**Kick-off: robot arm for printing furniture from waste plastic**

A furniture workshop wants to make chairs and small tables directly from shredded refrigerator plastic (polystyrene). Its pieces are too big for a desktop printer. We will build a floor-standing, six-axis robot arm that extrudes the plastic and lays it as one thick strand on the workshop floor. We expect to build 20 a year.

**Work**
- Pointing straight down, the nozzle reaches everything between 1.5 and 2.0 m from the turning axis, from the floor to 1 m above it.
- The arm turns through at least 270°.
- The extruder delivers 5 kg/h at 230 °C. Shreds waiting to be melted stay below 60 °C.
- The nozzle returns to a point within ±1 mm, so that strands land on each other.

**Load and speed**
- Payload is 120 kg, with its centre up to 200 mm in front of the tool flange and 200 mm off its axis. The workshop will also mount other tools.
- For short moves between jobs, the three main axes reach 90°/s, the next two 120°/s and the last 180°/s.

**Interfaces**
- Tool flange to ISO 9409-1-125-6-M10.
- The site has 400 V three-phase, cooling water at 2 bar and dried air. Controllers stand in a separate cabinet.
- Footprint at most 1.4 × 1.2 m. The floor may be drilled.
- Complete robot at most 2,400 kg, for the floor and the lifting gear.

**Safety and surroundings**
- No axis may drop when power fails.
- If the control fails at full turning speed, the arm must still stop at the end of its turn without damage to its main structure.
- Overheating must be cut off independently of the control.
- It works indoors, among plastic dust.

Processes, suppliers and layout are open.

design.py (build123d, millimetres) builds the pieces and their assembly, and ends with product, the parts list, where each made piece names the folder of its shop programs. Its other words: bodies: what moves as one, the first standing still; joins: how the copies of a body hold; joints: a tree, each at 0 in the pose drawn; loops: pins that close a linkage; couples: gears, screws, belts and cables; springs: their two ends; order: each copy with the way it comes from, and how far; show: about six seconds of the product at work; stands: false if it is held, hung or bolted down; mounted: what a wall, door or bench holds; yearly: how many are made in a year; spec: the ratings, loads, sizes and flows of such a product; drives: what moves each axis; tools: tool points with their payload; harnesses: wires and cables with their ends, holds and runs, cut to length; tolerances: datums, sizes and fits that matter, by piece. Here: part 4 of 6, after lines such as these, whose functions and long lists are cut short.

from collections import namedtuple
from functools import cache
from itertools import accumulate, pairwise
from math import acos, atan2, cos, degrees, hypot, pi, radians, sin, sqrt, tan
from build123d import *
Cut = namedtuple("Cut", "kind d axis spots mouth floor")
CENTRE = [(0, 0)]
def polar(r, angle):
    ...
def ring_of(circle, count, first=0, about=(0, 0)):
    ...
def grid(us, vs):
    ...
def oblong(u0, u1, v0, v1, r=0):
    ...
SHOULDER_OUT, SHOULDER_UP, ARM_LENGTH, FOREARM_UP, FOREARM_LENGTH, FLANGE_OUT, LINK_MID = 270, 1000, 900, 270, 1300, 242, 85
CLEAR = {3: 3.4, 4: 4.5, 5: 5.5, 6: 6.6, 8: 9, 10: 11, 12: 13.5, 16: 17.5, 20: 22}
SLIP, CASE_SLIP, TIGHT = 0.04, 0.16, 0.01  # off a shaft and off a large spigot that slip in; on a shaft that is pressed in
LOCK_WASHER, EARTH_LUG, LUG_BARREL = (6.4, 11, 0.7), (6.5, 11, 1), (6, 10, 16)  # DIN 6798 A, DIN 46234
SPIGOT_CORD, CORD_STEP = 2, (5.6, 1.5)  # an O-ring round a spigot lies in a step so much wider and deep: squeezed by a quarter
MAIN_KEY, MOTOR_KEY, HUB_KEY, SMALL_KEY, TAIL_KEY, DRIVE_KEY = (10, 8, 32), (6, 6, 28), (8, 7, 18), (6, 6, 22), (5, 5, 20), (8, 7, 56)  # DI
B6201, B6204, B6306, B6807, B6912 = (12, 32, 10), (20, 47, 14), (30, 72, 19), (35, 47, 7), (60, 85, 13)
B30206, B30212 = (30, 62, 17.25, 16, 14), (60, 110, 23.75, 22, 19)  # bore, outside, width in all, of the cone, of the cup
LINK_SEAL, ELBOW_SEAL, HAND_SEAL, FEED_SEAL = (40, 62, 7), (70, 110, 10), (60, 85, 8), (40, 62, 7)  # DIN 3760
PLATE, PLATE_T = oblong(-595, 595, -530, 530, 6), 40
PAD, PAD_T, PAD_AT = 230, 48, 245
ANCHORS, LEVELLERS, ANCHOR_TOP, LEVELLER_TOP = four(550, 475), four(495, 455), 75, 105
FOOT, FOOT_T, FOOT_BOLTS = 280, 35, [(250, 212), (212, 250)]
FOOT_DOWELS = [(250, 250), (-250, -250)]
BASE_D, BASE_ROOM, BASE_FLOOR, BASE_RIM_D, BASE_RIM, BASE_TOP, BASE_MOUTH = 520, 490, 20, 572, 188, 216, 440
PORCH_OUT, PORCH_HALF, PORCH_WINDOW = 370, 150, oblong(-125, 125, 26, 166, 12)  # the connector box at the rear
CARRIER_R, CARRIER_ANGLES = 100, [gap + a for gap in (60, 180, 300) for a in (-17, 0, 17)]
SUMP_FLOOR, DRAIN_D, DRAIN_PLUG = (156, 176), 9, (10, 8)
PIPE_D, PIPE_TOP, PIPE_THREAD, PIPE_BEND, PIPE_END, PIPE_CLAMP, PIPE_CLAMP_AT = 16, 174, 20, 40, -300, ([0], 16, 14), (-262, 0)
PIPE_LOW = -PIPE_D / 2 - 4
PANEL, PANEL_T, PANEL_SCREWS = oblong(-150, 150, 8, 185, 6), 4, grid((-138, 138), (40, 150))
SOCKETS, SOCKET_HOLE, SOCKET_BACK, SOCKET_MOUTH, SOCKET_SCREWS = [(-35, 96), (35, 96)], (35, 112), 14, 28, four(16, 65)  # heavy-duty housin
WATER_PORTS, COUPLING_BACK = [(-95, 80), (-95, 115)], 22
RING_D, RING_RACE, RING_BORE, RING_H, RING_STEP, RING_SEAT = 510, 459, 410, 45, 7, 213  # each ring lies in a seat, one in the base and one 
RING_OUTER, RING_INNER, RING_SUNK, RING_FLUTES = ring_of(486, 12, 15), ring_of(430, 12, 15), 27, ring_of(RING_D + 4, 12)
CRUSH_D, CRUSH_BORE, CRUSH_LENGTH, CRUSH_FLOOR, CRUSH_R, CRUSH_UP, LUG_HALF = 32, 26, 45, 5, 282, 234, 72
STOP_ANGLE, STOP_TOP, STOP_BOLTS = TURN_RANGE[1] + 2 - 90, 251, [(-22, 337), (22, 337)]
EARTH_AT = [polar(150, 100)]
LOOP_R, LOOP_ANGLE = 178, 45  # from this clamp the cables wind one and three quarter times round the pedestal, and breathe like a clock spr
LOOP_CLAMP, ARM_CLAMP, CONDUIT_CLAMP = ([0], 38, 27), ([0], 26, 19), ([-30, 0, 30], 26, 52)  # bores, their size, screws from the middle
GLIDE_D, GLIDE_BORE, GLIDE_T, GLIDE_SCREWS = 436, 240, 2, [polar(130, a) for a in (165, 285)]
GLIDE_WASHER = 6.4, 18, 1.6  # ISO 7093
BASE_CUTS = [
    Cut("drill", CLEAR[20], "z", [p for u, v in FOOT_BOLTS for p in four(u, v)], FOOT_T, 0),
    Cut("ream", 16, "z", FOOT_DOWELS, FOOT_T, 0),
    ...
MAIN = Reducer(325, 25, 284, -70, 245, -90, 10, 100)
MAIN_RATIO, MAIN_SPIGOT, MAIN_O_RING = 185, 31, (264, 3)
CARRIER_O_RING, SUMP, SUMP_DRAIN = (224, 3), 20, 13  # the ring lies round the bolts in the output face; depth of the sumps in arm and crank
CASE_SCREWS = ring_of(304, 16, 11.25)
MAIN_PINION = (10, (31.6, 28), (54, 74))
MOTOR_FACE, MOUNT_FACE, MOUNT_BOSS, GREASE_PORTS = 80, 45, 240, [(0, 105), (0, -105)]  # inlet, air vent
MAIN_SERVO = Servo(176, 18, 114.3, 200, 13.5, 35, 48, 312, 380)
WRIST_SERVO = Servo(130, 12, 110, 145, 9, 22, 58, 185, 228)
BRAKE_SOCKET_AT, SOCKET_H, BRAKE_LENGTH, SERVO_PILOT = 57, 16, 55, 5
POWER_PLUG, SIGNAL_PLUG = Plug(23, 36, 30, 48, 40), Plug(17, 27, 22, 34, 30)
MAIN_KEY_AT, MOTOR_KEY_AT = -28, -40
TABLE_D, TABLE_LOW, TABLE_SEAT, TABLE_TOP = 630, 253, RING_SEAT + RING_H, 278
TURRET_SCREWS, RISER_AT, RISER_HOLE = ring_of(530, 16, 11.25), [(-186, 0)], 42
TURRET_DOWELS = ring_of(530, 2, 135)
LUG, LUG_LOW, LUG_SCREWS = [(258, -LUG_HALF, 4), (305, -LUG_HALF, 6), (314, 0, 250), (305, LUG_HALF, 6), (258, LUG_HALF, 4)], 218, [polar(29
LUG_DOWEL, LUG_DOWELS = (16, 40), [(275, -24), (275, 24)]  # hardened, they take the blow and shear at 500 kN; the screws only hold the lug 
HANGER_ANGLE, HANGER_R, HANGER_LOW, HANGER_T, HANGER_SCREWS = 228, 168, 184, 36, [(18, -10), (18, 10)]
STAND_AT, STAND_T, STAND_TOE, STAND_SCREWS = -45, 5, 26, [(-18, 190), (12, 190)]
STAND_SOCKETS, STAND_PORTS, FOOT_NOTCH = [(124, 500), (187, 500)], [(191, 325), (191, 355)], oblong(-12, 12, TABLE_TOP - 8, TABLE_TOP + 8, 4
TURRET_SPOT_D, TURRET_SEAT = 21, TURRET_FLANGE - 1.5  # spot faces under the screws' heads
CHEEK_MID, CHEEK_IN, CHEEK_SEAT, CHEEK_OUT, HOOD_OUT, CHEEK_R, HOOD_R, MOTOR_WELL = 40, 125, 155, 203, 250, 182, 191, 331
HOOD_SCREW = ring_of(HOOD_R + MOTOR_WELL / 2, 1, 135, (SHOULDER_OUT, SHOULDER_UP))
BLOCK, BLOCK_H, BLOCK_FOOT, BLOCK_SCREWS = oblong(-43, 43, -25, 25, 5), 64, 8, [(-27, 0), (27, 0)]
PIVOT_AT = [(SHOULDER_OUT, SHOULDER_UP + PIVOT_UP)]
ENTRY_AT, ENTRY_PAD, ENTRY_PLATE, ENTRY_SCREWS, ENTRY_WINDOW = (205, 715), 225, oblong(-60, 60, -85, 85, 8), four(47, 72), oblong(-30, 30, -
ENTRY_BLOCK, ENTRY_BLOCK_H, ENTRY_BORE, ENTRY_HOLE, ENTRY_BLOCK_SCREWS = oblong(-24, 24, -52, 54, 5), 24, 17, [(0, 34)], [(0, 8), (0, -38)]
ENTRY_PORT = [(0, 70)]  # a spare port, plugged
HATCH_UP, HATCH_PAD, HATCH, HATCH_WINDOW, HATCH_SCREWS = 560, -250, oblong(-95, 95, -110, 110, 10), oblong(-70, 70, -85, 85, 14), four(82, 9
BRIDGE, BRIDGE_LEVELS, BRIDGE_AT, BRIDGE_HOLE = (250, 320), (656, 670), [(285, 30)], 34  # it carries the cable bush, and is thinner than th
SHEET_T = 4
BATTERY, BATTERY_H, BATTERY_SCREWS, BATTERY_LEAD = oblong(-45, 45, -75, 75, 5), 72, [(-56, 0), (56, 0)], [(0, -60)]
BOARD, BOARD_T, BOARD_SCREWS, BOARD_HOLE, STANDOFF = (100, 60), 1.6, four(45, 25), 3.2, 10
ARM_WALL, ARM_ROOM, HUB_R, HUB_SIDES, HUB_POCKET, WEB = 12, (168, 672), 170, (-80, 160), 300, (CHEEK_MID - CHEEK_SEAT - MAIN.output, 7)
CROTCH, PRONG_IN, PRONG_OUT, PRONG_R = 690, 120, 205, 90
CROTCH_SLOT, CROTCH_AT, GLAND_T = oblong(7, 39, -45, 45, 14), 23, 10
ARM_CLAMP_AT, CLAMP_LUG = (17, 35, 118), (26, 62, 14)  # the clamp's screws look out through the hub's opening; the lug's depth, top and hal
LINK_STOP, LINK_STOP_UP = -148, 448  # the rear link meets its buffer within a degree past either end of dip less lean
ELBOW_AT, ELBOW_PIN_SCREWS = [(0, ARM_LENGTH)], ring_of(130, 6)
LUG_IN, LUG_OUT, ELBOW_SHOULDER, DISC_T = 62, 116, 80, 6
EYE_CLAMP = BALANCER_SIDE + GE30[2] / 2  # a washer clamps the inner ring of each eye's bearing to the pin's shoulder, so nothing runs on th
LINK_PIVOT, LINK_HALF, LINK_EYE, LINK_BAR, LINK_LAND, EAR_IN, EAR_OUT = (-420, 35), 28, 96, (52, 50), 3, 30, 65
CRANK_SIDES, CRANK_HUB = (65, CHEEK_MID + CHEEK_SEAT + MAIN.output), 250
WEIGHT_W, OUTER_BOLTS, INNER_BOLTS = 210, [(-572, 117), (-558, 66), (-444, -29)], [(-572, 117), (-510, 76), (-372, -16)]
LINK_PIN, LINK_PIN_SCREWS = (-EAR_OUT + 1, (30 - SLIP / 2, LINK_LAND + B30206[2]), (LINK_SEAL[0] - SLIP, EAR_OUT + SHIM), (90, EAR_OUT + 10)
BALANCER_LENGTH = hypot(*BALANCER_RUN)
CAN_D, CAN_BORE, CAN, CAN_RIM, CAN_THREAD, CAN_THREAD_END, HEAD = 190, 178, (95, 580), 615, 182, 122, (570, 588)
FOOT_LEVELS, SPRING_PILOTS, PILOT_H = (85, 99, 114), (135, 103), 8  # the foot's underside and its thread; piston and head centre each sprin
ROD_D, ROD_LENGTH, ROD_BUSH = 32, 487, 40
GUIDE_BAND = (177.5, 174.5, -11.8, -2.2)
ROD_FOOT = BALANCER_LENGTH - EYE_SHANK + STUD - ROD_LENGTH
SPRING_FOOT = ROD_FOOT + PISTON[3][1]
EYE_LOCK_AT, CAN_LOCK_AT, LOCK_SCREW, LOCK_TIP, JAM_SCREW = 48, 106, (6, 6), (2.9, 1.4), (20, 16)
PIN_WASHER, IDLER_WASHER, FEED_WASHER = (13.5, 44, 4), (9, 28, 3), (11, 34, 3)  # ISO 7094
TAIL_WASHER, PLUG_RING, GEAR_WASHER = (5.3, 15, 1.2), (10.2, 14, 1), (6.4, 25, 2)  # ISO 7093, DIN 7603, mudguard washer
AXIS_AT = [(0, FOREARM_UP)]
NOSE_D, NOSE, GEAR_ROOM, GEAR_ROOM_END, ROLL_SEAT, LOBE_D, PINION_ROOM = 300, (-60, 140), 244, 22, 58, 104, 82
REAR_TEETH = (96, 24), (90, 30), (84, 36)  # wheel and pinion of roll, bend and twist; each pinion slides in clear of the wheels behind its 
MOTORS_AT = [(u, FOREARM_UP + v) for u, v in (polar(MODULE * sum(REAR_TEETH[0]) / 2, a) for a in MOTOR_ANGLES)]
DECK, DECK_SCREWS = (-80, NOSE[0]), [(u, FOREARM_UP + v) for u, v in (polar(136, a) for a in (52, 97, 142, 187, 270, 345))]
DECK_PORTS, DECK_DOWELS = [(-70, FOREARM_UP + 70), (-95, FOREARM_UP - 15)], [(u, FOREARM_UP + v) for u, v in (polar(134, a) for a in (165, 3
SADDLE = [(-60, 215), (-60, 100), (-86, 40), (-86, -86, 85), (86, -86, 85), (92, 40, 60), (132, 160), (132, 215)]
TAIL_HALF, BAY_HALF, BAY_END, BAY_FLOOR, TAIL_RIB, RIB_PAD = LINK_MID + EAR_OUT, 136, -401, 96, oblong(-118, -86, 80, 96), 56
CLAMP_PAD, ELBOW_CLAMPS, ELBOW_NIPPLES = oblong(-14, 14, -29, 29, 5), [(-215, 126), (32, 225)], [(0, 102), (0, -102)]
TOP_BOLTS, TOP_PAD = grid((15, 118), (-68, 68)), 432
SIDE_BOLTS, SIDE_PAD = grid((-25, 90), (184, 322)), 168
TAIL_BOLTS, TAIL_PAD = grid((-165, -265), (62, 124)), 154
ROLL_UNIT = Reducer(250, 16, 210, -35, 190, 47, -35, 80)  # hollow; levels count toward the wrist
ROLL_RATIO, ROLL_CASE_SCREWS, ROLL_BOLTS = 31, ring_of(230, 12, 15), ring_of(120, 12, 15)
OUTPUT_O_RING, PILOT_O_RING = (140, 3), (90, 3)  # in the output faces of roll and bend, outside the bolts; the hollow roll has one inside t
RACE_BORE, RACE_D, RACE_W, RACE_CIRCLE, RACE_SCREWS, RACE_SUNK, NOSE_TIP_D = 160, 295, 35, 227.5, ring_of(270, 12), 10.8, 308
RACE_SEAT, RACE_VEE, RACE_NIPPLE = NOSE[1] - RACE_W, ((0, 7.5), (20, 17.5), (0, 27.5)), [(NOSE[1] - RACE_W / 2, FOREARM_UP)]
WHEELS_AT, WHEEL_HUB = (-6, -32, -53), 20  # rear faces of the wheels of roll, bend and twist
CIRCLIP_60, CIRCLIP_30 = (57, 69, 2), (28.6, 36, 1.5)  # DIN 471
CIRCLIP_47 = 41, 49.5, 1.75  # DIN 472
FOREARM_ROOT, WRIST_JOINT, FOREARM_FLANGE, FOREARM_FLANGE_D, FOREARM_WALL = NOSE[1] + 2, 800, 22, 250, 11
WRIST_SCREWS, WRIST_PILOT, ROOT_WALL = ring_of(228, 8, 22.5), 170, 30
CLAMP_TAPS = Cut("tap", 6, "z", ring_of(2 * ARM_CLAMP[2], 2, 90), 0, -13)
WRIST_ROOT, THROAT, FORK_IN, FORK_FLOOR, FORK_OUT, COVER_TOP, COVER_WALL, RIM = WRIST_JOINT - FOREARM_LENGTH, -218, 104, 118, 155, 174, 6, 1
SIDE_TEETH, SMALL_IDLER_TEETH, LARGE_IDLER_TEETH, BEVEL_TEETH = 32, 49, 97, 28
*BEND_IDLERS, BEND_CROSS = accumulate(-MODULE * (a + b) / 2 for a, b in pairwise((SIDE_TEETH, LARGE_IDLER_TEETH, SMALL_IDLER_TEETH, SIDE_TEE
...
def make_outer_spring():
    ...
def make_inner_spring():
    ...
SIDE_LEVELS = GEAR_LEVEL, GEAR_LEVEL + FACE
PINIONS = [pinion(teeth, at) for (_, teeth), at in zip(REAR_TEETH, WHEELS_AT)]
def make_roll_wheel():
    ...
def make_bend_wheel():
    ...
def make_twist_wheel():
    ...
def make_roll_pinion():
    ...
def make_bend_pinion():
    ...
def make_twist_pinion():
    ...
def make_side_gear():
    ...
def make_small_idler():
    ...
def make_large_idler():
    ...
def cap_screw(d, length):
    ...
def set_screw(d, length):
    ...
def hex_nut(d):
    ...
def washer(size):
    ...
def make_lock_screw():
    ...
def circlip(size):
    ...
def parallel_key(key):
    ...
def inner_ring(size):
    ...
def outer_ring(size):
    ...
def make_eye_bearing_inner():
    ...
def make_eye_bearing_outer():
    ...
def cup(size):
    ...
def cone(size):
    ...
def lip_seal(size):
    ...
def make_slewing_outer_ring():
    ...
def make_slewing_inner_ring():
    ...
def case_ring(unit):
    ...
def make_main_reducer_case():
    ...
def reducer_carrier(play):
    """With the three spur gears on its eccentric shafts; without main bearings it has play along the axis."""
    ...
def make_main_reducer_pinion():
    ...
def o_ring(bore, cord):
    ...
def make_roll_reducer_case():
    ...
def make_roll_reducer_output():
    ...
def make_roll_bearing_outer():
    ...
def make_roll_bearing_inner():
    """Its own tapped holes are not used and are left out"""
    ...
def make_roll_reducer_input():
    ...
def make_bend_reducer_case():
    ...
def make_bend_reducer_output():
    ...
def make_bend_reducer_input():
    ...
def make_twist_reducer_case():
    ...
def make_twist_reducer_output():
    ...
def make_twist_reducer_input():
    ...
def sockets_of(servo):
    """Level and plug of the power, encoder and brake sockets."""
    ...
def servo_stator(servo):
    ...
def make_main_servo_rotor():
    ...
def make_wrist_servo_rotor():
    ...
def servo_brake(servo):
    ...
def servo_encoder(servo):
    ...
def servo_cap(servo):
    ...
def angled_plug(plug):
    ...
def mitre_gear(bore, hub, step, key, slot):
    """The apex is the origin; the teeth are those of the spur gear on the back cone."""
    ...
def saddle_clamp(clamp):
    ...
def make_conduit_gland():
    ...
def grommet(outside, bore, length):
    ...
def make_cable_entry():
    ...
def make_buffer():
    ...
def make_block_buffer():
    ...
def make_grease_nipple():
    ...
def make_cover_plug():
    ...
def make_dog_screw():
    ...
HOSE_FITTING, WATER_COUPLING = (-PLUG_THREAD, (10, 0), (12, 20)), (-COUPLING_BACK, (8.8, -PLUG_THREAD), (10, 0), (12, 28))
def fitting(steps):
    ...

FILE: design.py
def make_earth_lug():
    d, start, end = LUG_BARREL
    with BuildPart() as part:
        add(washer(EARTH_LUG))
        prism(oblong(4, start + 1, -2.5, 2.5), 0, EARTH_LUG[2])
        boss(d, start, end, "x", [(0, d / 2 - 0.2)])
    return part.part


def make_base_socket():
    (wide, high), (u, v) = SOCKET_HOLE, SOCKET_SCREWS[0]
    with BuildPart() as part:
        prism(oblong(-u - 6, u + 6, -v - 6, v + 6, 4), 0, 4)
        prism(oblong(1 - wide / 2, wide / 2 - 1, 1 - high / 2, high / 2 - 1, 4), -SOCKET_BACK, SOCKET_MOUTH)
        prism(oblong(4 - wide / 2, wide / 2 - 4, 4 - high / 2, high / 2 - 4, 3), 14, SOCKET_MOUTH, mode=CUT)
        prism(oblong(6 - wide / 2, wide / 2 - 6, 10 - high / 2, high / 2 - 10, 2), 14, SOCKET_MOUTH)
        hole(CLEAR[4], 0, 4, spots=SOCKET_SCREWS)
    return part.part


def make_battery_box():
    with BuildPart() as part:
        prism(BATTERY, 0, BATTERY_H - 10)
        prism(inset(BATTERY, -2), BATTERY_H - 10, BATTERY_H)
        prism(oblong(BATTERY_SCREWS[0][0] - 9, BATTERY_SCREWS[1][0] + 9, -12, 12, 5), 0, BOX_LUG)
        hole(CLEAR[4], 0, BOX_LUG, spots=BATTERY_SCREWS)
    return part.part


def make_standoff():
    with BuildPart() as part:
        prism(flats(5.5, 6), 0, STANDOFF)
        boss(3, -SHEET_T, 0)
        hole(3, STANDOFF - 6, STANDOFF)
    return part.part


def heater_screws(length):
    return [(HEATER_LEAD - 10, level) for level in (12, length - 12)]


def heater_taps(length):
    return [Cut("tap through", 6, "x", heater_screws(length), -1, -HEATER_LUG)]


def band_heater(length):
    with BuildPart() as part:
        turned((0, (HEATER_D, length)), BARREL_D, edge=1.5)
        prism(oblong(-HEATER_LUG, HEATER_LUG, 3, length - 3), BARREL_D / 2 + 6, HEATER_LEAD, "y")
        prism(oblong(-1, 1, 0, HEATER_LEAD), 0, length, mode=CUT)
        hole(CLEAR[6], 0, HEATER_LUG, "x", heater_screws(length))
        machined(heater_taps(length))
        hole(9, -HEATER_D, 4 - HEATER_D / 2, "y", [(0, length / 2)])
        hole(10, 0, HEATER_LEAD, "y", [(0, PROBE_UP)])
    return part.part


def make_limit_probe():
    with BuildPart() as part:
        turned(PROBE, edge=0.3)
        prism(flats(10, 6), PROBE[2][1] - 8, PROBE[2][1])
    return part.part


def make_junction_box():
    """Terminals and the cut-out inside; the sockets on its top take the power lead and the thermocouples' lead."""
    with BuildPart() as part:
        prism(JUNCTION, 0, JUNCTION_D)
        prism(inset(JUNCTION_PAD, 2), 0, BOX_LUG)
        for d, spot in BOX_SOCKETS.values():
            boss(d, JUNCTION[0][1] - SOCKET_H, JUNCTION[0][1], "y", [spot])
        hole(CLEAR[6], 0, BOX_LUG, spots=JUNCTION_SCREWS)
    return part.part


# The gearmotor's levels count along the motor from the screw's plane.
WORM = (-50, (24, WORM_FLANGE + 40), (76, WORM_FLANGE + 140), (20, WORM_FLANGE + FEED_MOTOR_LENGTH - 34), (128, WORM_FLANGE + FEED_MOTOR_LENGTH - 14))
WORM_WHEEL = (-WORM_HALF, (40, -14), (75, 14), (40, WORM_HALF))
WORM_TAPS = [Cut("tap", 8, "y", [(WORM_OFFSET + u, v) for u, v in WORM_SCREWS], s * WORM_FACE, s * (WORM_FACE - 12)) for s in (1, -1)]
COWL_END = WORM_FLANGE + FEED_MOTOR_LENGTH


def room_for(steps):
    corners = [(0, steps[0]), *stepped(steps), (0, steps[-1][1])]
    return [(max(d, 0), z) for d, z, _ in inset(corners, -0.1)]


def make_worm_case():
    with BuildPart() as part:
        boss(112, -WORM_FACE, WORM_FACE, "y", [(WORM_OFFSET, 0)], edge=4)
        boss(WORM_SPIGOT[0] - SLIP, -WORM_FACE - WORM_SPIGOT[1], WORM_FACE + WORM_SPIGOT[1], "y", [(WORM_OFFSET, 0)])
        boss(64, -62, WORM_FLANGE, edge=4)
        boss(120, WORM_FLANGE - 12, WORM_FLANGE)
        revolved(room_for(WORM), mode=CUT)
        revolved(room_for(WORM_WHEEL), "y", [(WORM_OFFSET, 0)], CUT)
        machined(WORM_TAPS)
    return part.part


def make_worm_wheel():
    with BuildPart() as part:
        turned(WORM_WHEEL, 25)
        keyway(DRIVE_KEY, 25, -WORM_HALF, WORM_HALF)
    return part.part


def make_feed_motor():
    fins = WORM_FLANGE + 28, COWL_END - COWL_LENGTH + 14
    with BuildPart() as part:
        boss(120, WORM_FLANGE, fins[0])
        boss(FEED_MOTOR_D - 26, fins[0], fins[1] + 12)
        with BuildSketch(Plane.XY.offset(fins[0])):
            with PolarLocations(FEED_MOTOR_D / 2 - 8, 24):
                Rectangle(16, 3)
        extrude(amount=fins[1] - fins[0])
        prism(Pos(0, WORM_FLANGE) * outline(TERMINAL_BOX), 50, TERMINAL_TOP, "y", edge=3)
        revolved([(0, 30), *stepped((30, (22, 46), (17, 52), (21, GLAND_OUT))), (0, GLAND_OUT)], "x", [GLAND_AT])
        revolved(room_for(WORM), mode=CUT)
    return part.part


def make_fan_cowl():
    steps = [GRILLE_PITCH * k for k in range(-5, 6)]
    with BuildPart() as part:
        revolved([(FEED_MOTOR_D, COWL_END - COWL_LENGTH), (COWL_D, COWL_END - COWL_LENGTH), (COWL_D, COWL_END, 16), (0, COWL_END), (0, COWL_END - 2), (FEED_MOTOR_D, COWL_END - 2, 14)])
        with BuildSketch(Plane.XY.offset(COWL_END)):
            with Locations(*(p for p in grid(steps, steps) if hypot(*p) < GRILLE_R and max(map(abs, p)) > 1.5 * GRILLE_PITCH)):
                Rectangle(GRILLE_HOLE, GRILLE_HOLE)
            Circle(4.5)
        extrude(amount=-3, mode=CUT)
    return part.part


def make_printed_chair():
    def seat(end):
        return [(-688, -1822, 20), (end + 4, -1866, 70), (end - 22, -1322, 60), (-672, -1650, 25)]

    with BuildPart() as part:
        lofted([(z, seat(end)) for z, end in eased(CHAIR_LEVELS, 0, CHAIR_LEVELS[-1][0], 13)], ruled=False)
        prism([(-708, -1905), (-692, -1905), (-668, -1640, 60), (-1012, -1378), (-1021, -1390), (-684, -1646, 45)], 0, CHAIR_LEVELS[-1][0])
        lofted([(z, inset(seat(end), CHAIR_WALL)) for z, end in eased(CHAIR_LEVELS, 0, CHAIR_LEVELS[-1][0], 13)], mode=CUT, ruled=False)
    return part.part


# ---- Places
X, Y, Z = Vector(1, 0, 0), Vector(0, 1, 0), Vector(0, 0, 1)
FLIP = Rot(180, 0, 0)


def up(level):
    return Pos(0, 0, level)


def at(frame, *p):
    return list((frame * Pos(*p or (0, 0, 0))).position)


def way(frame, direction=Z):
    return list((frame * Pos(direction)).position - frame.position)


def aim(frame, origin, z, x):
    return frame * Plane(origin, x, z).location


def seated(frames, level, spots=CENTRE, axis="z", side=1):
    """The places of screws whose heads bear at that level and look to that side."""
    return [f * facing(axis, side, level, s) for f in (frames if isinstance(frames, list) else [frames]) for s in spots]


def keyed(frame, key, d, level):
    return frame * Pos(key_floor(key, d), 0, level)


def meshed(driver, driver_teeth, frame, teeth):
    """The frame, turned so that a gap of its gear takes the driver's tooth."""
    mitre = (driver.position - frame.position).length < 1
    one, other = driver.inverse() * frame, frame.inverse() * driver
    here, there = (degrees(atan2(v[1], v[0])) for v in ((way(one), way(other)) if mitre else (at(one), at(other))))
    return frame * Rot(0, 0, there + (here * driver_teeth - 180) / teeth)


def train(bevel, side, places, teeth):
    """The frames of the spur gears in one cheek of the wrist, from its centre back to the mitre pair."""
    frames = [meshed(bevel, BEVEL_TEETH, side * Pos(places[0], 0, 0), BEVEL_TEETH)]
    for x, (driving, driven) in zip(places[1:], pairwise(teeth)):
        frames.append(meshed(frames[-1], driving, side * Pos(x, 0, 0), driven))
    return frames[::-1]


# Main drives, in the order turn, shoulder, crank
DRIVES = [TURRET * up(TABLE_TOP) * Rot(0, 0, 225), *(aim(SHOULDER, (0, CHEEK_MID + s * CHEEK_SEAT, 0), Y * s, -Z) for s in (-1, 1))]
CARRIERS = [BASE * up(TABLE_TOP), aim(ARM, (0, CHEEK_MID - CHEEK_SEAT, 0), -Y, Z), aim(CRANK, (0, CHEEK_MID + CHEEK_SEAT, 0), Y, X)]
MAIN_MOTORS = [f * up(MOTOR_FACE) for f in DRIVES]
DRAINS = [BASE * facing("x", -1, PIPE_END, (0, PIPE_LOW)), ARM * facing("x", -1, -HUB_R, (WEB[0] + SUMP_DRAIN, 0)), CRANK * facing("z", -1, -CRANK_HUB / 2, (0, CRANK_SIDES[1] - SUMP_DRAIN))]
PIPE_CLAMP_PLACE = BASE * facing("z", -1, 0, PIPE_CLAMP_AT)
PANEL_AT = aim(BASE, (0, PORCH_OUT, 0), Y, -X)
SOCKETS_AT = seated(PANEL_AT, PANEL_T, SOCKETS) + seated(TURRET, STAND_AT + STAND_T, STAND_SOCKETS, "x")
LOOP_CLAMP_AT = BASE * Rot(0, 0, LOOP_ANGLE - 90) * Pos(0, LOOP_R, BASE_FLOOR + GLIDE_T)
HANGER_AT = TURRET * Rot(0, 0, HANGER_ANGLE) * Pos(HANGER_R, 0, 0)
LOOP_CLAMPS = [LOOP_CLAMP_AT, aim(HANGER_AT, (0, 0, HANGER_LOW), -Z, -Y)]
BLOCKS = [TURRET * BACK_PAD, TURRET * ROOF_PAD, aim(ARM, (LINK_STOP, LINK_MID, LINK_STOP_UP), -X, Z)]
CRUSH_TUBES = [BASE * seat for seat in CRUSH_SEATS]
ENTRIES = [aim(TURRET, (ENTRY_AT[0], CHEEK_MID + s * ENTRY_PAD, ENTRY_AT[1]), Y * s, X * -s) for s in (-1, 1)]
HATCH_AT = aim(TURRET, (HATCH_PAD, 0, HATCH_UP), -X, -Y)
BOARD_AT = HATCH_AT * FLIP * up(STANDOFF)
ARM_CLAMP_PLACE = aim(ARM, ARM_CLAMP_AT, -X, Z)
CROTCH_PLACE = ARM * Pos(CROTCH_AT, 0, CROTCH)
RIB_PLACE = ELBOW * Pos((TAIL_RIB[0][0] + TAIL_RIB[1][0]) / 2, 0, RIB_PAD) * FLIP
ELBOW_PINS = [ARM * facing("y", s, 0, ELBOW_AT[0]) for s in (1, -1)]
PIVOT_PINS = [TURRET * facing("y", s, 0, PIVOT_AT[0]) for s in (1, -1)]
LINK_PINS = [f * facing("y", 1, LINK_MID, LINK_PIVOT) for f in (CRANK, ELBOW)]
LINK_SIDES = [f * side for f in LINK_PINS for side in (Pos(), FLIP)]
EYES = [f * end * Rot(0, 0, outward) for end in (Pos(), up(BALANCER_LENGTH) * Rot(0, 180, 0)) for f, outward in zip(BALANCERS, (0, 180))]
SPRING_SEATS = [f * up(SPRING_FOOT) for f in BALANCERS]
ROLL_AXIS = ELBOW * facing("x", 1, 0, AXIS_AT[0])
FOREARM_AXIS, HAND_AXIS, FLANGE_AXIS = FOREARM * facing("x"), HAND * facing("x"), TOOL * facing("x", 1, -FLANGE_OUT)
BEND_BEVEL, TWIST_BEVEL = (ROLL_AXIS * up(apex) * FLIP for apex in (BEND_APEX, TWIST_APEX))
BEND_TRAIN = train(BEND_BEVEL, WRIST, (BEND_CROSS, *BEND_IDLERS[::-1], 0), (SIDE_TEETH, SMALL_IDLER_TEETH, LARGE_IDLER_TEETH, SIDE_TEETH))
TWIST_TRAIN = train(TWIST_BEVEL, WRIST * FLIP, (TWIST_CROSS, *TWIST_IDLERS[::-1], 0), (SIDE_TEETH, SMALL_IDLER_TEETH, SMALL_IDLER_TEETH, SIDE_TEETH))
QUILLS = [BEND_TRAIN[3], TWIST_TRAIN[3], TWIST_TRAIN[0], meshed(TWIST_TRAIN[0], BEVEL_TEETH, HAND_AXIS, BEVEL_TEETH)]
SLEEVES = [WRIST * Pos(BEND_CROSS, 0, 0), WRIST * Pos(TWIST_CROSS, 0, 0) * FLIP, WRIST * FLIP, HAND_AXIS]
QUILL_BEARINGS = [f * up(z) for z in (BEVEL_BACK, QUILL_TOP - B6204[2]) for f in QUILLS]
SIDE_GEARS, IDLERS = [*QUILLS[:3], BEND_TRAIN[0]], [*BEND_TRAIN[1:3], *TWIST_TRAIN[1:3]]
PINIONS_AT = [meshed(ROLL_AXIS, large, ELBOW * facing("x", 1, 0, spot), small) for spot, (large, small) in zip(MOTORS_AT, REAR_TEETH)]
WRIST_ROTORS = [f * up(DECK[0]) * FLIP for f in PINIONS_AT]
WRIST_MOTORS = [aim(ELBOW, (DECK[0], *spot), -X, sockets) for spot, sockets in zip(MOTORS_AT, (Y, -Z, -Z))]
SMALL_KEYS = [*(keyed(f, *key) for key in QUILL_SHAFT.keys for f in QUILLS), keyed(SIDE_GEARS[3], *QUILL_SHAFT.keys[1]), keyed(ROLL_AXIS, *TWIST_NOSE.keys[0])]
HUB_KEYS = [keyed(ROLL_AXIS, HUB_KEY, 60, WHEELS_AT[0] + WHEEL_HUB / 2), keyed(ROLL_AXIS, *BEND_TAIL.keys[0]), keyed(ROLL_AXIS, *BEND_NOSE.keys[0])]
GEAR_ENDS = [*(f * up(BEVEL_FRONT) * FLIP for f in QUILLS), *(f * up(SIDE_LEVELS[1]) for f in SIDE_GEARS), TWIST_BEVEL * up(BEVEL_FRONT) * FLIP]
COVERS = [WRIST * side * up(GASKET_FITTED) for side in (Pos(), FLIP)]
GEARMOTOR = aim(SCREW, (-WORM_OFFSET, 0, WORM_UP), -Y, X)
BOX_PAD_AT = aim(TOOL, (0, HOPPER_R, JUNCTION_UP), Y, X)
JUNCTION_AT = BOX_PAD_AT * up(JUNCTION_PAD_T)
EARTHS = [aim(BASE, (*EARTH_AT[0], BASE_FLOOR), Z, Y), aim(JUNCTION_AT, (*HOPPER_EARTH_AT[0], 0), Z, -Y)]
TOOL_CLAMPS = [*seated(ELBOW, -SIDE_PAD, ELBOW_CLAMPS, "y", -1), FOREARM * FOREARM_PAD, aim(HAND, (HAND_END, *OUTRIGGER_CLAMP), -X, Y),
               aim(TOOL, (-BRACKET_T, *BRACKET_CLAMP), -X, Vector(0, *polar(-1, BRACKET_SLANT)))]
FITTINGS, COUPLINGS = seated(SCREW, PORT_SEAT, JACKET_PORTS, "y"), seated(PANEL_AT, PANEL_T, WATER_PORTS) + seated(TURRET, STAND_AT + STAND_T, STAND_PORTS, "x")
PROBES = seated(SCREW, BARREL_D / 2, PROBES_AT, "y")

GREASE_PLUGS = [*seated(COVERS[0], PLUG_SEAT, LARGE_PLUGS), *seated(COVERS[1], PLUG_SEAT, SMALL_PLUGS), *seated(WRIST, NECK_PLUG_SEAT, NECK_PLUGS, "y", -1),
                *(HAND * facing("y", s, s * HAND_PLUG_SEAT, HAND_PLUG_AT[0]) for s in (1, -1))]
PIVOT_NIPPLES = [*seated(ELBOW, SADDLE[3][1], ELBOW_NIPPLES, side=-1), *seated(LINK, LINK_EYE / 2, CENTRE + ELBOW_AT, "x"), *seated(ELBOW, -NOSE_TIP_D / 2, RACE_NIPPLE, "y", -1)]
LOCK_SCREWS = [*seated(EYES, 10, [(0, EYE_LOCK_AT)], "y"), *seated(BALANCERS, -CAN_THREAD / 2, [(0, CAN_LOCK_AT)], "x", -1)]


def plugged(motor, servo, socket, swing):
    """An angled plug on its socket; at swing 0 its cable leaves toward the motor's flange."""
    return aim(motor, (servo.square / 2 + SOCKET_H, 0, sockets_of(servo)[socket][0]), X, -Z) * Rot(0, 0, swing)


SERVOS = [*((f, MAIN_SERVO) for f in MAIN_MOTORS), *((f, WRIST_SERVO) for f in WRIST_MOTORS)]
POWER_PLUGS = [plugged(*motor, 0, swing) for motor, swing in zip(SERVOS, (0, 0, 0, 90, 0, 0))]
SIGNAL_PLUGS = [*(plugged(*motor, 1, swing) for motor, swing in zip(SERVOS, (-70, -60, 60, 90, 60, -60))), *(plugged(*motor, 2, 180) for motor in SERVOS[:3])]


def each(piece, places):
    return [place * piece for place in places]


if __name__ == "__main__":
    assembly = Compound(children=[
        Pos() * make_floor_plate(),  # Floor plate-1
        *each(make_foot_pad(), [Rot(0, 0, 90 * k) * Pos(PAD_AT, PAD_AT, PLATE_T) for k in range(4)]),  # Foot pad
        *each(tube(20, 0, -ANCHOR_TOP, 0), seated(Pos(), ANCHOR_TOP, ANCHORS)),  # Anchor stud
        *each(hex_nut(20), seated(Pos(), PLATE_T, ANCHORS)),  # Anchor nut
        *each(tube(16, 0, -LEVELLER_TOP, 0), seated(Pos(), LEVELLER_TOP, LEVELLERS)),  # Levelling stud
        *each(hex_nut(16), seated(Pos(), PLATE_T, LEVELLERS)),  # Levelling nut
        BASE * make_base(),  # Base-1
        *each(cap_screw(20, 70), seated(BASE, FOOT_T, BASE_CUTS[0].spots)),  # Base bolt
        *each(spun((0, (16, 60))), seated(BASE, -30, FOOT_DOWELS)),  # Foot dowel
        BASE * make_drain_pipe(),  # Drain pipe-1
        PIPE_CLAMP_PLACE * saddle_clamp(PIPE_CLAMP),  # Pipe clamp-1
        *each(cap_screw(6, 35), seated(PIPE_CLAMP_PLACE, PIPE_D + 8, ring_of(2 * PIPE_CLAMP[2], 2, 90))),  # Pipe clamp screw
        *each(set_screw(*DRAIN_PLUG), DRAINS),  # Drain plug
        BASE * up(BASE_FLOOR) * make_glide_sheet(),  # Glide sheet-1
        *each(washer(GLIDE_WASHER), seated(BASE, BASE_FLOOR + GLIDE_T, GLIDE_SCREWS)),  # Glide sheet washer
        *each(cap_screw(6, 12), seated(BASE, BASE_FLOOR + GLIDE_T + GLIDE_WASHER[2], GLIDE_SCREWS)),  # Glide sheet screw
        *each(saddle_clamp(LOOP_CLAMP), LOOP_CLAMPS),  # Loop clamp
        *each(cap_screw(6, 60), seated(LOOP_CLAMPS, LOOP_CLAMP[1] + 8, ring_of(2 * LOOP_CLAMP[2], 2, 90))),  # Loop clamp screw
        PANEL_AT * make_connector_panel(),  # Connector panel-1
        *each(cap_screw(6, 16), seated(PANEL_AT, PANEL_T, PANEL_SCREWS)),  # Panel screw
        *each(make_base_socket(), SOCKETS_AT[:2]),  # Base socket
        TURRET * make_socket_stand(),  # Socket stand-1
        *each(cap_screw(8, 20), seated(TURRET, TABLE_TOP + STAND_T, STAND_SCREWS)),  # Stand screw
        *each(make_base_socket(), SOCKETS_AT[2:]),  # Turret socket
        *each(cap_screw(4, 8), seated(SOCKETS_AT, 4, SOCKET_SCREWS)),  # Socket screw
        *each(fitting(WATER_COUPLING), COUPLINGS),  # Water coupling
        TURRET * DECK_PAD * make_buffer(),  # Buffer-1
        *each(make_block_buffer(), BLOCKS),  # Block buffer
        *each(cap_screw(8, 20), seated(BLOCKS, BLOCK_FOOT, BLOCK_SCREWS)),  # Buffer screw
        BASE * make_stop_block(),  # Stop block-1
        *each(cap_screw(20, 65), seated(BASE, STOP_TOP, STOP_BOLTS)),  # Stop screw
        *each(make_crush_tube(), CRUSH_TUBES),  # Crush tube
        *each(cap_screw(8, 16), seated(CRUSH_TUBES, CRUSH_FLOOR)),  # Crush tube screw
        *each(washer(LOCK_WASHER), EARTHS),  # Lock washer
        *each(make_earth_lug(), seated(EARTHS, LOCK_WASHER[2])),  # Earth lug
        *each(cap_screw(6, 10), seated(EARTHS, LOCK_WASHER[2] + EARTH_LUG[2])),  # Earth screw
        BASE * up(RING_SEAT) * make_slewing_outer_ring(),  # Slewing outer ring-1
        TURRET * up(RING_SEAT) * make_slewing_inner_ring(),  # Slewing inner ring-1
        *each(cap_screw(10, 40), seated(BASE, RING_SEAT + RING_SUNK, RING_OUTER)),  # Ring screw
        TURRET * make_turn_table(),  # Turn table-1
        *each(cap_screw(10, 40), seated(TURRET, TABLE_TOP, RING_INNER)),  # Table screw
        *each(spun((0, (12, 30))), seated(TURRET, TABLE_TOP - 16, TURRET_DOWELS)),  # Turret dowel
        TURRET * make_stop_lug(),  # Stop lug-1
        *each(cap_screw(12, 50), seated(TURRET, TABLE_TOP, LUG_SCREWS)),  # Lug screw
        *each(spun((0, LUG_DOWEL)), seated(TURRET, TABLE_LOW - LUG_DOWEL[1] / 2, LUG_DOWELS)),  # Lug dowel
        HANGER_AT * make_loop_hanger(),  # Loop hanger-1
        *each(cap_screw(6, 40), seated(HANGER_AT, TABLE_TOP, HANGER_SCREWS)),  # Hanger screw
        TURRET * Pos(*RISER_AT[0], TABLE_TOP) * grommet(RISER_HOLE + 0.1, LOOP_CLAMP[1], 8),  # Riser grommet-1
        DRIVES[0] * make_main_reducer_case(),  # Turn reducer case-1
        CARRIERS[0] * reducer_carrier(0.5),  # Turn reducer carrier-1
        DRIVES[0] * make_main_reducer_pinion(),  # Turn reducer pinion-1
        *each(make_main_reducer_case(), DRIVES[1:]),  # Main reducer case
        *each(reducer_carrier(0.05), CARRIERS[1:]),  # Main reducer carrier
        *each(make_main_reducer_pinion(), DRIVES[1:]),  # Main reducer pinion
        *each(cap_screw(16, 130), seated(CARRIERS, MAIN.back, [polar(CARRIER_R, a) for a in CARRIER_ANGLES])),  # Carrier bolt
        *each(o_ring(*CARRIER_O_RING), seated(CARRIERS, MAIN.output + CARRIER_O_RING[1] / 3)),  # Carrier O-ring
        *each(o_ring(*MAIN_O_RING), seated(DRIVES, MAIN_SPIGOT - MAIN_O_RING[1] / 3)),  # Case O-ring
        *each(make_motor_mount(), DRIVES),  # Motor mount
        *each(cap_screw(12, 70), seated(DRIVES, MOUNT_FACE, CASE_SCREWS)),  # Case screw
        *each(make_grease_nipple(), seated(DRIVES, MOTOR_FACE, GREASE_PORTS[:1]) + seated(ELBOW, DECK[0], DECK_PORTS[:1], "x", -1) + PIVOT_NIPPLES),  # Grease nipple
        *each(set_screw(6, 6), seated(DRIVES, MOTOR_FACE, GREASE_PORTS[1:]) + seated(ELBOW, DECK[0], DECK_PORTS[1:], "x", -1)),  # Outlet plug
        *each(o_ring(114, SPIGOT_CORD), seated(MAIN_MOTORS, -CORD_STEP[1] / 2)),  # Main servo O-ring
        *each(servo_stator(MAIN_SERVO), MAIN_MOTORS),  # Main servo stator
        *each(make_main_servo_rotor(), MAIN_MOTORS),  # Main servo rotor
        *each(servo_brake(MAIN_SERVO), MAIN_MOTORS),  # Main servo brake
        *each(servo_encoder(MAIN_SERVO), MAIN_MOTORS),  # Main servo encoder
        *each(servo_cap(MAIN_SERVO), MAIN_MOTORS),  # Main servo cap
        *each(parallel_key(MAIN_KEY), [keyed(f, MAIN_KEY, MAIN_SERVO.shaft, MAIN_KEY_AT) for f in MAIN_MOTORS]),  # Main key
        *each(cap_screw(8, 40), seated(DRIVES, MAIN_PINION[0], side=-1)),  # Pinion screw
        TURRET * make_turret(),  # Turret-1
        *each(cap_screw(12, 40), seated(TURRET, TURRET_SEAT, TURRET_SCREWS)),  # Turret screw
        TURRET * facing("y", 1, CHEEK_MID + HOOD_OUT, HOOD_SCREW[0]) * cap_screw(10, 16),  # Hood screw-1
        TURRET * Pos(*BRIDGE_AT[0], BRIDGE_LEVELS[1]) * grommet(BRIDGE_HOLE + 0.1, ARM_CLAMP[1], 20),  # Bridge grommet-1
        *each(make_entry_plate(), ENTRIES),  # Entry plate
        *each(cap_screw(8, 16), seated(ENTRIES, SHEET_T, ENTRY_SCREWS)),  # Entry plate screw
        *each(make_cover_plug(), seated(ENTRIES, SHEET_T, ENTRY_PORT)),  # Entry plug
        *each(make_cable_entry(), seated(ENTRIES, SHEET_T)),  # Cable entry
        *each(cap_screw(4, 20), seated(ENTRIES, SHEET_T + ENTRY_BLOCK_H - 8, ENTRY_BLOCK_SCREWS)),  # Cable entry screw
        HATCH_AT * make_hatch(),  # Hatch-1
        *each(cap_screw(6, 16), seated(HATCH_AT, SHEET_T, HATCH_SCREWS)),  # Hatch screw
        HATCH_AT * up(SHEET_T) * make_battery_box(),  # Battery box-1
        *each(cap_screw(4, 10), seated(HATCH_AT, SHEET_T + BOX_LUG, BATTERY_SCREWS)),  # Battery box screw
        *each(make_standoff(), seated(HATCH_AT, 0, BOARD_SCREWS, side=-1)),  # Standoff
        BOARD_AT * make_backup_board(),  # Backup board-1
        *each(cap_screw(3, 6), seated(BOARD_AT, BOARD_T, BOARD_SCREWS)),  # Board screw
        ARM * make_lower_arm(),  # Lower arm-1
        ARM_CLAMP_PLACE * saddle_clamp(ARM_CLAMP),  # Arm clamp-1
        *each(cap_screw(6, 45), seated(ARM_CLAMP_PLACE, ARM_CLAMP[1] + 8, ring_of(2 * ARM_CLAMP[2], 2, 90))),  # Arm clamp screw
        *each(saddle_clamp(ARM_CLAMP), TOOL_CLAMPS),  # Supply clamp
        *each(cap_screw(6, 45), seated(TOOL_CLAMPS, ARM_CLAMP[1] + 8, CLAMP_TAPS.spots)),  # Supply clamp screw
        CROTCH_PLACE * make_conduit_gland(),  # Conduit gland-1
        *each(cap_screw(6, 25), seated(CROTCH_PLACE, GLAND_T, ring_of(2 * CONDUIT_CLAMP[2] + 8, 2, 90))),  # Gland screw
        CRANK * make_crank(),  # Crank-1
        CRANK * Pos(0, LINK_MID + EAR_OUT, 0) * make_outer_weight(),  # Outer weight-1
        CRANK * Pos(0, LINK_MID - EAR_OUT, 0) * make_inner_weight(),  # Inner weight-1
        *each(cap_screw(20, 240), [p for bolts, s in ((OUTER_BOLTS, 1), (INNER_BOLTS, -1)) for p in seated(CRANK, LINK_MID + s * (EAR_OUT + WEIGHT_W), bolts, "y", s)]),  # Weight bolt
        LINK * make_rear_link(),  # Rear link-1
        *each(cup(B30206), seated(LINK_SIDES, LINK_LAND)),  # Link bearing cup
        *each(cone(B30206), seated(LINK_SIDES, LINK_LAND)),  # Link bearing cone
        *each(lip_seal(LINK_SEAL), seated(LINK_SIDES, LINK_HALF - LINK_SEAL[2])),  # Link seal
        *each(make_link_spacer(), LINK_SIDES[1::2]),  # Link spacer
        *each(make_link_shim(), seated(LINK_PINS, EAR_OUT)),  # Link shim
        *each(make_link_pin(), LINK_PINS),  # Link pin
        *each(cap_screw(6, 20), seated(LINK_PINS, LINK_PIN[-1][1], LINK_PIN_SCREWS)),  # Link pin screw
        ELBOW * make_elbow_housing(),  # Elbow housing-1
        *each(cup(B30212), seated(ELBOW_PINS, ELBOW_SHOULDER)),  # Elbow bearing cup
        *each(cone(B30212), seated(ELBOW_PINS, ELBOW_SHOULDER)),  # Elbow bearing cone
        *each(lip_seal(ELBOW_SEAL), seated(ELBOW_PINS, LUG_OUT - 1 - ELBOW_SEAL[2])),  # Elbow seal
        *each(make_grease_disc(), seated(ELBOW_PINS, ELBOW_SHOULDER - DISC_T)),  # Grease disc
        *each(make_elbow_shim(), seated(ELBOW_PINS, PRONG_OUT)),  # Elbow shim
        *each(make_elbow_pin(), ELBOW_PINS),  # Elbow pin
        *each(cap_screw(8, 20), seated(ELBOW_PINS, PRONG_OUT + 5, ELBOW_PIN_SCREWS)),  # Elbow pin screw
        *each(cap_screw(12, 16), seated(ELBOW, TOP_PAD, TOP_BOLTS)),  # Top pad bolt
        *each(cap_screw(12, 12), seated(ELBOW, SIDE_PAD, SIDE_BOLTS, "y") + seated(ELBOW, -SIDE_PAD, SIDE_BOLTS, "y", -1)),  # Side pad bolt
        *each(cap_screw(12, 12), seated(ELBOW, TAIL_PAD, TAIL_BOLTS, "y") + seated(ELBOW, -TAIL_PAD, TAIL_BOLTS, "y", -1)),  # Tail pad bolt
        RIB_PLACE * saddle_clamp(CONDUIT_CLAMP),  # Conduit clamp-1
        *each(cap_screw(6, 45), seated(RIB_PLACE, CONDUIT_CLAMP[1] + 8, ring_of(2 * CONDUIT_CLAMP[2], 2, 90))),  # Conduit clamp screw
        *each(make_balancer_can(), BALANCERS),  # Balancer can
        *each(make_can_head(), BALANCERS),  # Can head
        *each(make_can_foot(), BALANCERS),  # Can foot
        *each(spun((-3, (ROD_BUSH + 8, 0), (ROD_BUSH + 0.05, 22)), ROD_D + 0.08), seated(BALANCERS, BUSH_SEAT)),  # Rod bush
        *each(make_balancer_rod(), seated(BALANCERS, ROD_FOOT)),  # Balancer rod
        *each(make_balancer_piston(), seated(BALANCERS, ROD_FOOT)),  # Balancer piston
        *each(tube(*GUIDE_BAND), seated(BALANCERS, ROD_FOOT)),  # Guide band
        *each(make_outer_spring(), SPRING_SEATS),  # Outer spring
        *each(make_inner_spring(), seated(SPRING_SEATS, PILOT_H)),  # Inner spring
        *each(make_balancer_eye(), EYES),  # Balancer eye
        *each(make_eye_bearing_outer(), seated(EYES, 0, axis="y")),  # Eye bearing outer
        *each(make_eye_bearing_inner(), seated(EYES, 0, axis="y")),  # Eye bearing inner
        *each(make_lock_screw(), LOCK_SCREWS),  # Lock screw
        *each(set_screw(*JAM_SCREW), seated(BALANCERS, ROD_FOOT - JAM_SCREW[1], side=-1)),  # Jam screw
        *each(make_balancer_pin(), PIVOT_PINS),  # Balancer pin
        *each(washer(PIN_WASHER), seated(PIVOT_PINS + ELBOW_PINS, EYE_CLAMP)),  # Pin washer
        *each(cap_screw(12, 100), seated(PIVOT_PINS, EYE_CLAMP + PIN_WASHER[2])),  # Pivot bolt
        *each(cap_screw(12, 25), seated(ELBOW_PINS, EYE_CLAMP + PIN_WASHER[2])),  # Eye screw
        ROLL_AXIS * up(ROLL_SEAT) * make_roll_reducer_case(),  # Roll reducer case-1
        FOREARM_AXIS * up(ROLL_SEAT) * make_roll_reducer_output(),  # Roll reducer output-1
        ROLL_AXIS * up(ROLL_SEAT) * make_roll_reducer_input(),  # Roll reducer input-1
        *each(cap_screw(10, 35), seated(ROLL_AXIS, ROLL_SEAT + ROLL_UNIT.flange, ROLL_CASE_SCREWS)),  # Roll case screw
        ROLL_AXIS * up(ROLL_SEAT) * case_ring(ROLL_UNIT),  # Roll case O-ring-1
        *each(o_ring(*OUTPUT_O_RING), [FOREARM_AXIS * up(RACE_SEAT - OUTPUT_O_RING[1] / 3), HAND * up(FORK_FLOOR + BEND_UNIT.output + OUTPUT_O_RING[1] / 3)]),  # Output O-ring
        FOREARM_AXIS * up(RACE_SEAT - PILOT_O_RING[1] / 3) * o_ring(*PILOT_O_RING),  # Pilot O-ring-1
        ROLL_AXIS * up(RACE_SEAT) * make_roll_bearing_outer(),  # Roll bearing outer-1
        FOREARM_AXIS * up(RACE_SEAT) * make_roll_bearing_inner(),  # Roll bearing inner-1
        *each(cap_screw(10, 45), seated(ROLL_AXIS, NOSE[1] - RACE_SUNK, RACE_SCREWS)),  # Roll bearing screw
        FOREARM * make_forearm(),  # Forearm-1
        *each(cap_screw(12, 110), seated(FOREARM_AXIS, ROLL_SEAT + ROLL_UNIT.back, ROLL_BOLTS, side=-1)),  # Forearm bolt
        ROLL_AXIS * up(WHEELS_AT[0]) * make_roll_wheel(),  # Roll wheel-1
        ROLL_AXIS * up(BEND_WHEEL) * make_bend_wheel(),  # Bend wheel-1
        ROLL_AXIS * up(TWIST_WHEEL) * FLIP * make_twist_wheel(),  # Twist wheel-1
        ROLL_AXIS * up(WHEELS_AT[0] - CIRCLIP_60[2]) * circlip(CIRCLIP_60),  # Roll circlip-1
        *each(circlip(CIRCLIP_30), [ROLL_AXIS * up(x) for x in (BEND_WHEEL - CIRCLIP_30[2], BEND_APEX - BEVEL_FRONT)]),  # Bend circlip
        PINIONS_AT[0] * make_roll_pinion(),  # Roll pinion-1
        PINIONS_AT[1] * make_bend_pinion(),  # Bend pinion-1
        PINIONS_AT[2] * make_twist_pinion(),  # Twist pinion-1
        ELBOW * make_motor_deck(),  # Motor deck-1
        *each(spun((0, (10, 20))), seated(ELBOW, NOSE[0] - 8, DECK_DOWELS, "x")),  # Deck dowel
        *each(o_ring(WRIST_SERVO.spigot, SPIGOT_CORD), seated(WRIST_MOTORS, -CORD_STEP[1] / 2)),  # Wrist servo O-ring
        *each(cap_screw(8, 25), seated(ELBOW, DECK[0] + 9, DECK_SCREWS, "x", -1)),  # Deck screw
        *each(servo_stator(WRIST_SERVO), WRIST_MOTORS),  # Wrist servo stator
        *each(make_wrist_servo_rotor(), WRIST_ROTORS),  # Wrist servo rotor
        *each(servo_brake(WRIST_SERVO), WRIST_MOTORS),  # Wrist servo brake
        *each(servo_encoder(WRIST_SERVO), WRIST_MOTORS),  # Wrist servo encoder
        *each(servo_cap(WRIST_SERVO), WRIST_MOTORS),  # Wrist servo cap
        *each(set_screw(6, 6), [f * facing("x", 1, key_floor(MOTOR_KEY, WRIST_SERVO.shaft) + MOTOR_KEY[1] + 6, p.cuts[0].spots[0]) for f, p in zip(PINIONS_AT, PINIONS)]),  # Set screw
        *each(parallel_key(MOTOR_KEY), [keyed(f, MOTOR_KEY, WRIST_SERVO.shaft, MOTOR_KEY_AT) for f in WRIST_ROTORS]),  # Motor key
        *each(cap_screw(12, 35), seated(MAIN_MOTORS, MAIN_SERVO.flange, ring_of(MAIN_SERVO.circle, 4, 45))),  # Main servo screw
        *each(cap_screw(8, 30), seated(WRIST_MOTORS, WRIST_SERVO.flange, ring_of(WRIST_SERVO.circle, 4, 45))),  # Wrist servo screw

        *each(angled_plug(POWER_PLUG), POWER_PLUGS),  # Power plug
        *each(angled_plug(SIGNAL_PLUG), SIGNAL_PLUGS),  # Signal plug
        ROLL_AXIS * make_bend_shaft_tail(),  # Bend shaft tail-1
        ROLL_AXIS * make_bend_shaft_tube(),  # Bend shaft tube-1
        ROLL_AXIS * make_bend_shaft_nose(),  # Bend shaft nose-1
        ROLL_AXIS * make_twist_shaft_tail(),  # Twist shaft tail-1
        ROLL_AXIS * make_twist_shaft_tube(),  # Twist shaft tube-1
        ROLL_AXIS * make_twist_shaft_nose(),  # Twist shaft nose-1
        ROLL_AXIS * up(WHEELS_AT[0] - 5) * outer_ring(B6807),  # Bend tail bearing outer-1
        ROLL_AXIS * up(WHEELS_AT[0] - 5) * inner_ring(B6807),  # Bend tail bearing inner-1
        ROLL_AXIS * up(FOREARM_LENGTH + BEND_BEARING_AT) * outer_ring(B6306),  # Bend nose bearing outer-1
        ROLL_AXIS * up(FOREARM_LENGTH + BEND_BEARING_AT) * inner_ring(B6306),  # Bend nose bearing inner-1
        ROLL_AXIS * up(TAIL_END) * outer_ring(B6201),  # Twist tail bearing outer-1
        ROLL_AXIS * up(TAIL_END) * inner_ring(B6201),  # Twist tail bearing inner-1
        ROLL_AXIS * up(TAIL_END) * FLIP * washer(TAIL_WASHER),  # Tail washer-1
        ROLL_AXIS * up(TAIL_END - TAIL_WASHER[2]) * FLIP * cap_screw(5, 10),  # Tail screw-1
        ROLL_AXIS * up(FOREARM_LENGTH + TWIST_BEARING_AT) * outer_ring(B6204),  # Twist nose bearing outer-1
        ROLL_AXIS * up(FOREARM_LENGTH + TWIST_BEARING_AT) * inner_ring(B6204),  # Twist nose bearing inner-1
        WRIST * facing("x") * make_bearing_cartridge(),  # Bearing cartridge-1
        WRIST * facing("x", 1, CLIP_GROOVE[0]) * circlip(CIRCLIP_47),  # Cartridge circlip-1
        WRIST * Pos(DOG_AT, 0, DOG_TIP) * make_dog_screw(),  # Cartridge screw-1
        WRIST * facing("x", 1, BEND_BEARING_AT - SHEET_T) * make_bearing_retainer(),  # Bearing retainer-1
        *each(cap_screw(6, 16), seated(WRIST, BEND_BEARING_AT - SHEET_T, RETAINER_SCREWS, "x", -1)),  # Retainer screw
        FOREARM_AXIS * make_centring_ring(),  # Centring ring-1
        WRIST * make_wrist_fork(),  # Wrist fork-1
        *each(cap_screw(10, 40), seated(FOREARM_AXIS, WRIST_JOINT - FOREARM_FLANGE, WRIST_SCREWS, side=-1)),  # Wrist screw
        *each(cap_screw(12, 16), seated(WRIST, FORK_OUT - 9, CROWN_SCREWS)),  # Crown screw
        *each(make_quill_sleeve(), SLEEVES),  # Quill sleeve
        *each(make_quill_shaft(), QUILLS),  # Quill shaft
        *each(outer_ring(B6204), QUILL_BEARINGS),  # Quill bearing outer
        *each(inner_ring(B6204), QUILL_BEARINGS),  # Quill bearing inner
        *each(mitre_gear(*MITRE), [*QUILLS, TWIST_BEVEL]),  # Mitre gear
        BEND_BEVEL * mitre_gear(*HOLLOW_MITRE),  # Hollow mitre gear-1
        *each(parallel_key(SMALL_KEY), SMALL_KEYS),  # Small key
        keyed(ROLL_AXIS, *TWIST_TAIL.keys[0]) * parallel_key(TAIL_KEY),  # Tail key-1
        *each(parallel_key(HUB_KEY), HUB_KEYS),  # Hub key
        *each(make_side_gear(), SIDE_GEARS),  # Side gear
        *each(washer(GEAR_WASHER), GEAR_ENDS),  # Gear washer
        *each(cap_screw(6, 12), seated(GEAR_ENDS, GEAR_WASHER[2])),  # Gear screw
        IDLERS[0] * make_large_idler(),  # Large idler-1
        *each(make_small_idler(), IDLERS[1:]),  # Small idler
        *each(make_idler_post(), IDLERS),  # Idler post
        *each(outer_ring(B6204), seated(IDLERS, GEAR_LEVEL)),  # Idler bearing outer
        *each(inner_ring(B6204), seated(IDLERS, GEAR_LEVEL)),  # Idler bearing inner
        *each(circlip(CIRCLIP_47), seated(IDLERS, IDLER_GROOVE[0])),  # Idler circlip
        *each(washer(IDLER_WASHER), seated(IDLERS, SIDE_LEVELS[1])),  # Idler washer
        *each(cap_screw(8, 16), seated(IDLERS, SIDE_LEVELS[1] + IDLER_WASHER[2])),  # Idler screw
        WRIST * up(FORK_FLOOR) * make_bend_reducer_case(),  # Bend reducer case-1
        HAND * up(FORK_FLOOR) * make_bend_reducer_output(),  # Bend reducer output-1
        SIDE_GEARS[3] * up(FORK_FLOOR) * make_bend_reducer_input(),  # Bend reducer input-1
        WRIST * up(FORK_FLOOR) * case_ring(BEND_UNIT),  # Bend case O-ring-1
        *each(cap_screw(8, 25), seated(WRIST, FORK_FLOOR + BEND_UNIT.flange, BEND_CASE_SCREWS)),  # Bend case screw
        *each(cap_screw(10, 90), seated(HAND, FORK_FLOOR + BEND_UNIT.back, BEND_BOLTS)),  # Bend bolt
        WRIST * up(FORK_OUT) * make_large_gasket(),  # Large gasket-1
        WRIST * FLIP * up(FORK_OUT) * make_small_gasket(),  # Small gasket-1
        COVERS[0] * make_large_cover(),  # Large cover-1
        *each(washer(PLUG_RING), GREASE_PLUGS),  # Plug ring
        *each(make_cover_plug(), seated(GREASE_PLUGS[:-2], PLUG_RING[2])),  # Cover plug
        *each(make_cover_plug(), seated(GREASE_PLUGS[-2:], PLUG_RING[2])),  # Body plug
        COVERS[1] * make_small_cover(),  # Small cover-1
        *each(cap_screw(6, 20), seated(COVERS[0], COVER_SEAT, LARGE_COVER_SCREWS) + seated(COVERS[1], COVER_SEAT, SMALL_COVER_SCREWS)),  # Cover screw
        HAND * make_wrist_body(),  # Wrist body-1
        HAND * up(HAND_BEARING - B6912[2]) * outer_ring(B6912),  # Body bearing outer-1
        HAND * up(HAND_BEARING - B6912[2]) * inner_ring(B6912),  # Body bearing inner-1
        HAND * FLIP * up(HAND_HALF - 1 - HAND_SEAL[2]) * lip_seal(HAND_SEAL),  # Body seal-1
        HAND_AXIS * up(HAND_TAIL) * make_wrist_body_cap(),  # Wrist body cap-1
        HAND_AXIS * up(HAND_TAIL + CORD_STEP[1] / 2) * o_ring(HAND_BORE + 6, SPIGOT_CORD),  # Cap O-ring-1
        *each(cap_screw(6, 16), seated(HAND_AXIS, HAND_TAIL - 4, HAND_CAP_SCREWS, side=-1)),  # Body cap screw
        *each(cap_screw(6, 20), seated(SLEEVES, QUILL_TOP, ring_of(QUILL_CIRCLE, 4, 45))),  # Quill screw
        HAND_AXIS * up(HAND_END) * make_twist_reducer_case(),  # Twist reducer case-1
        FLANGE_AXIS * up(HAND_END) * make_twist_reducer_output(),  # Twist reducer output-1
        QUILLS[3] * up(HAND_END) * make_twist_reducer_input(),  # Twist reducer input-1
        HAND_AXIS * up(HAND_END) * case_ring(TWIST_UNIT),  # Twist case O-ring-1
        *each(cap_screw(8, 65), seated(HAND_AXIS, HAND_END + TWIST_SUNK, TWIST_CASE_SCREWS)),  # Twist case screw
        FLANGE_AXIS * make_tool_flange(),  # Tool flange-1
        *each(cap_screw(10, 25), seated(FLANGE_AXIS, FLANGE_OUT - 11, FLANGE_SCREWS)),  # Flange screw
        TOOL * facing("x", 1, -12, TOOL_DOWEL[0]) * spun((0, (10, 20))),  # Tool dowel-1
        TOOL * make_tool_adapter(),  # Tool adapter-1
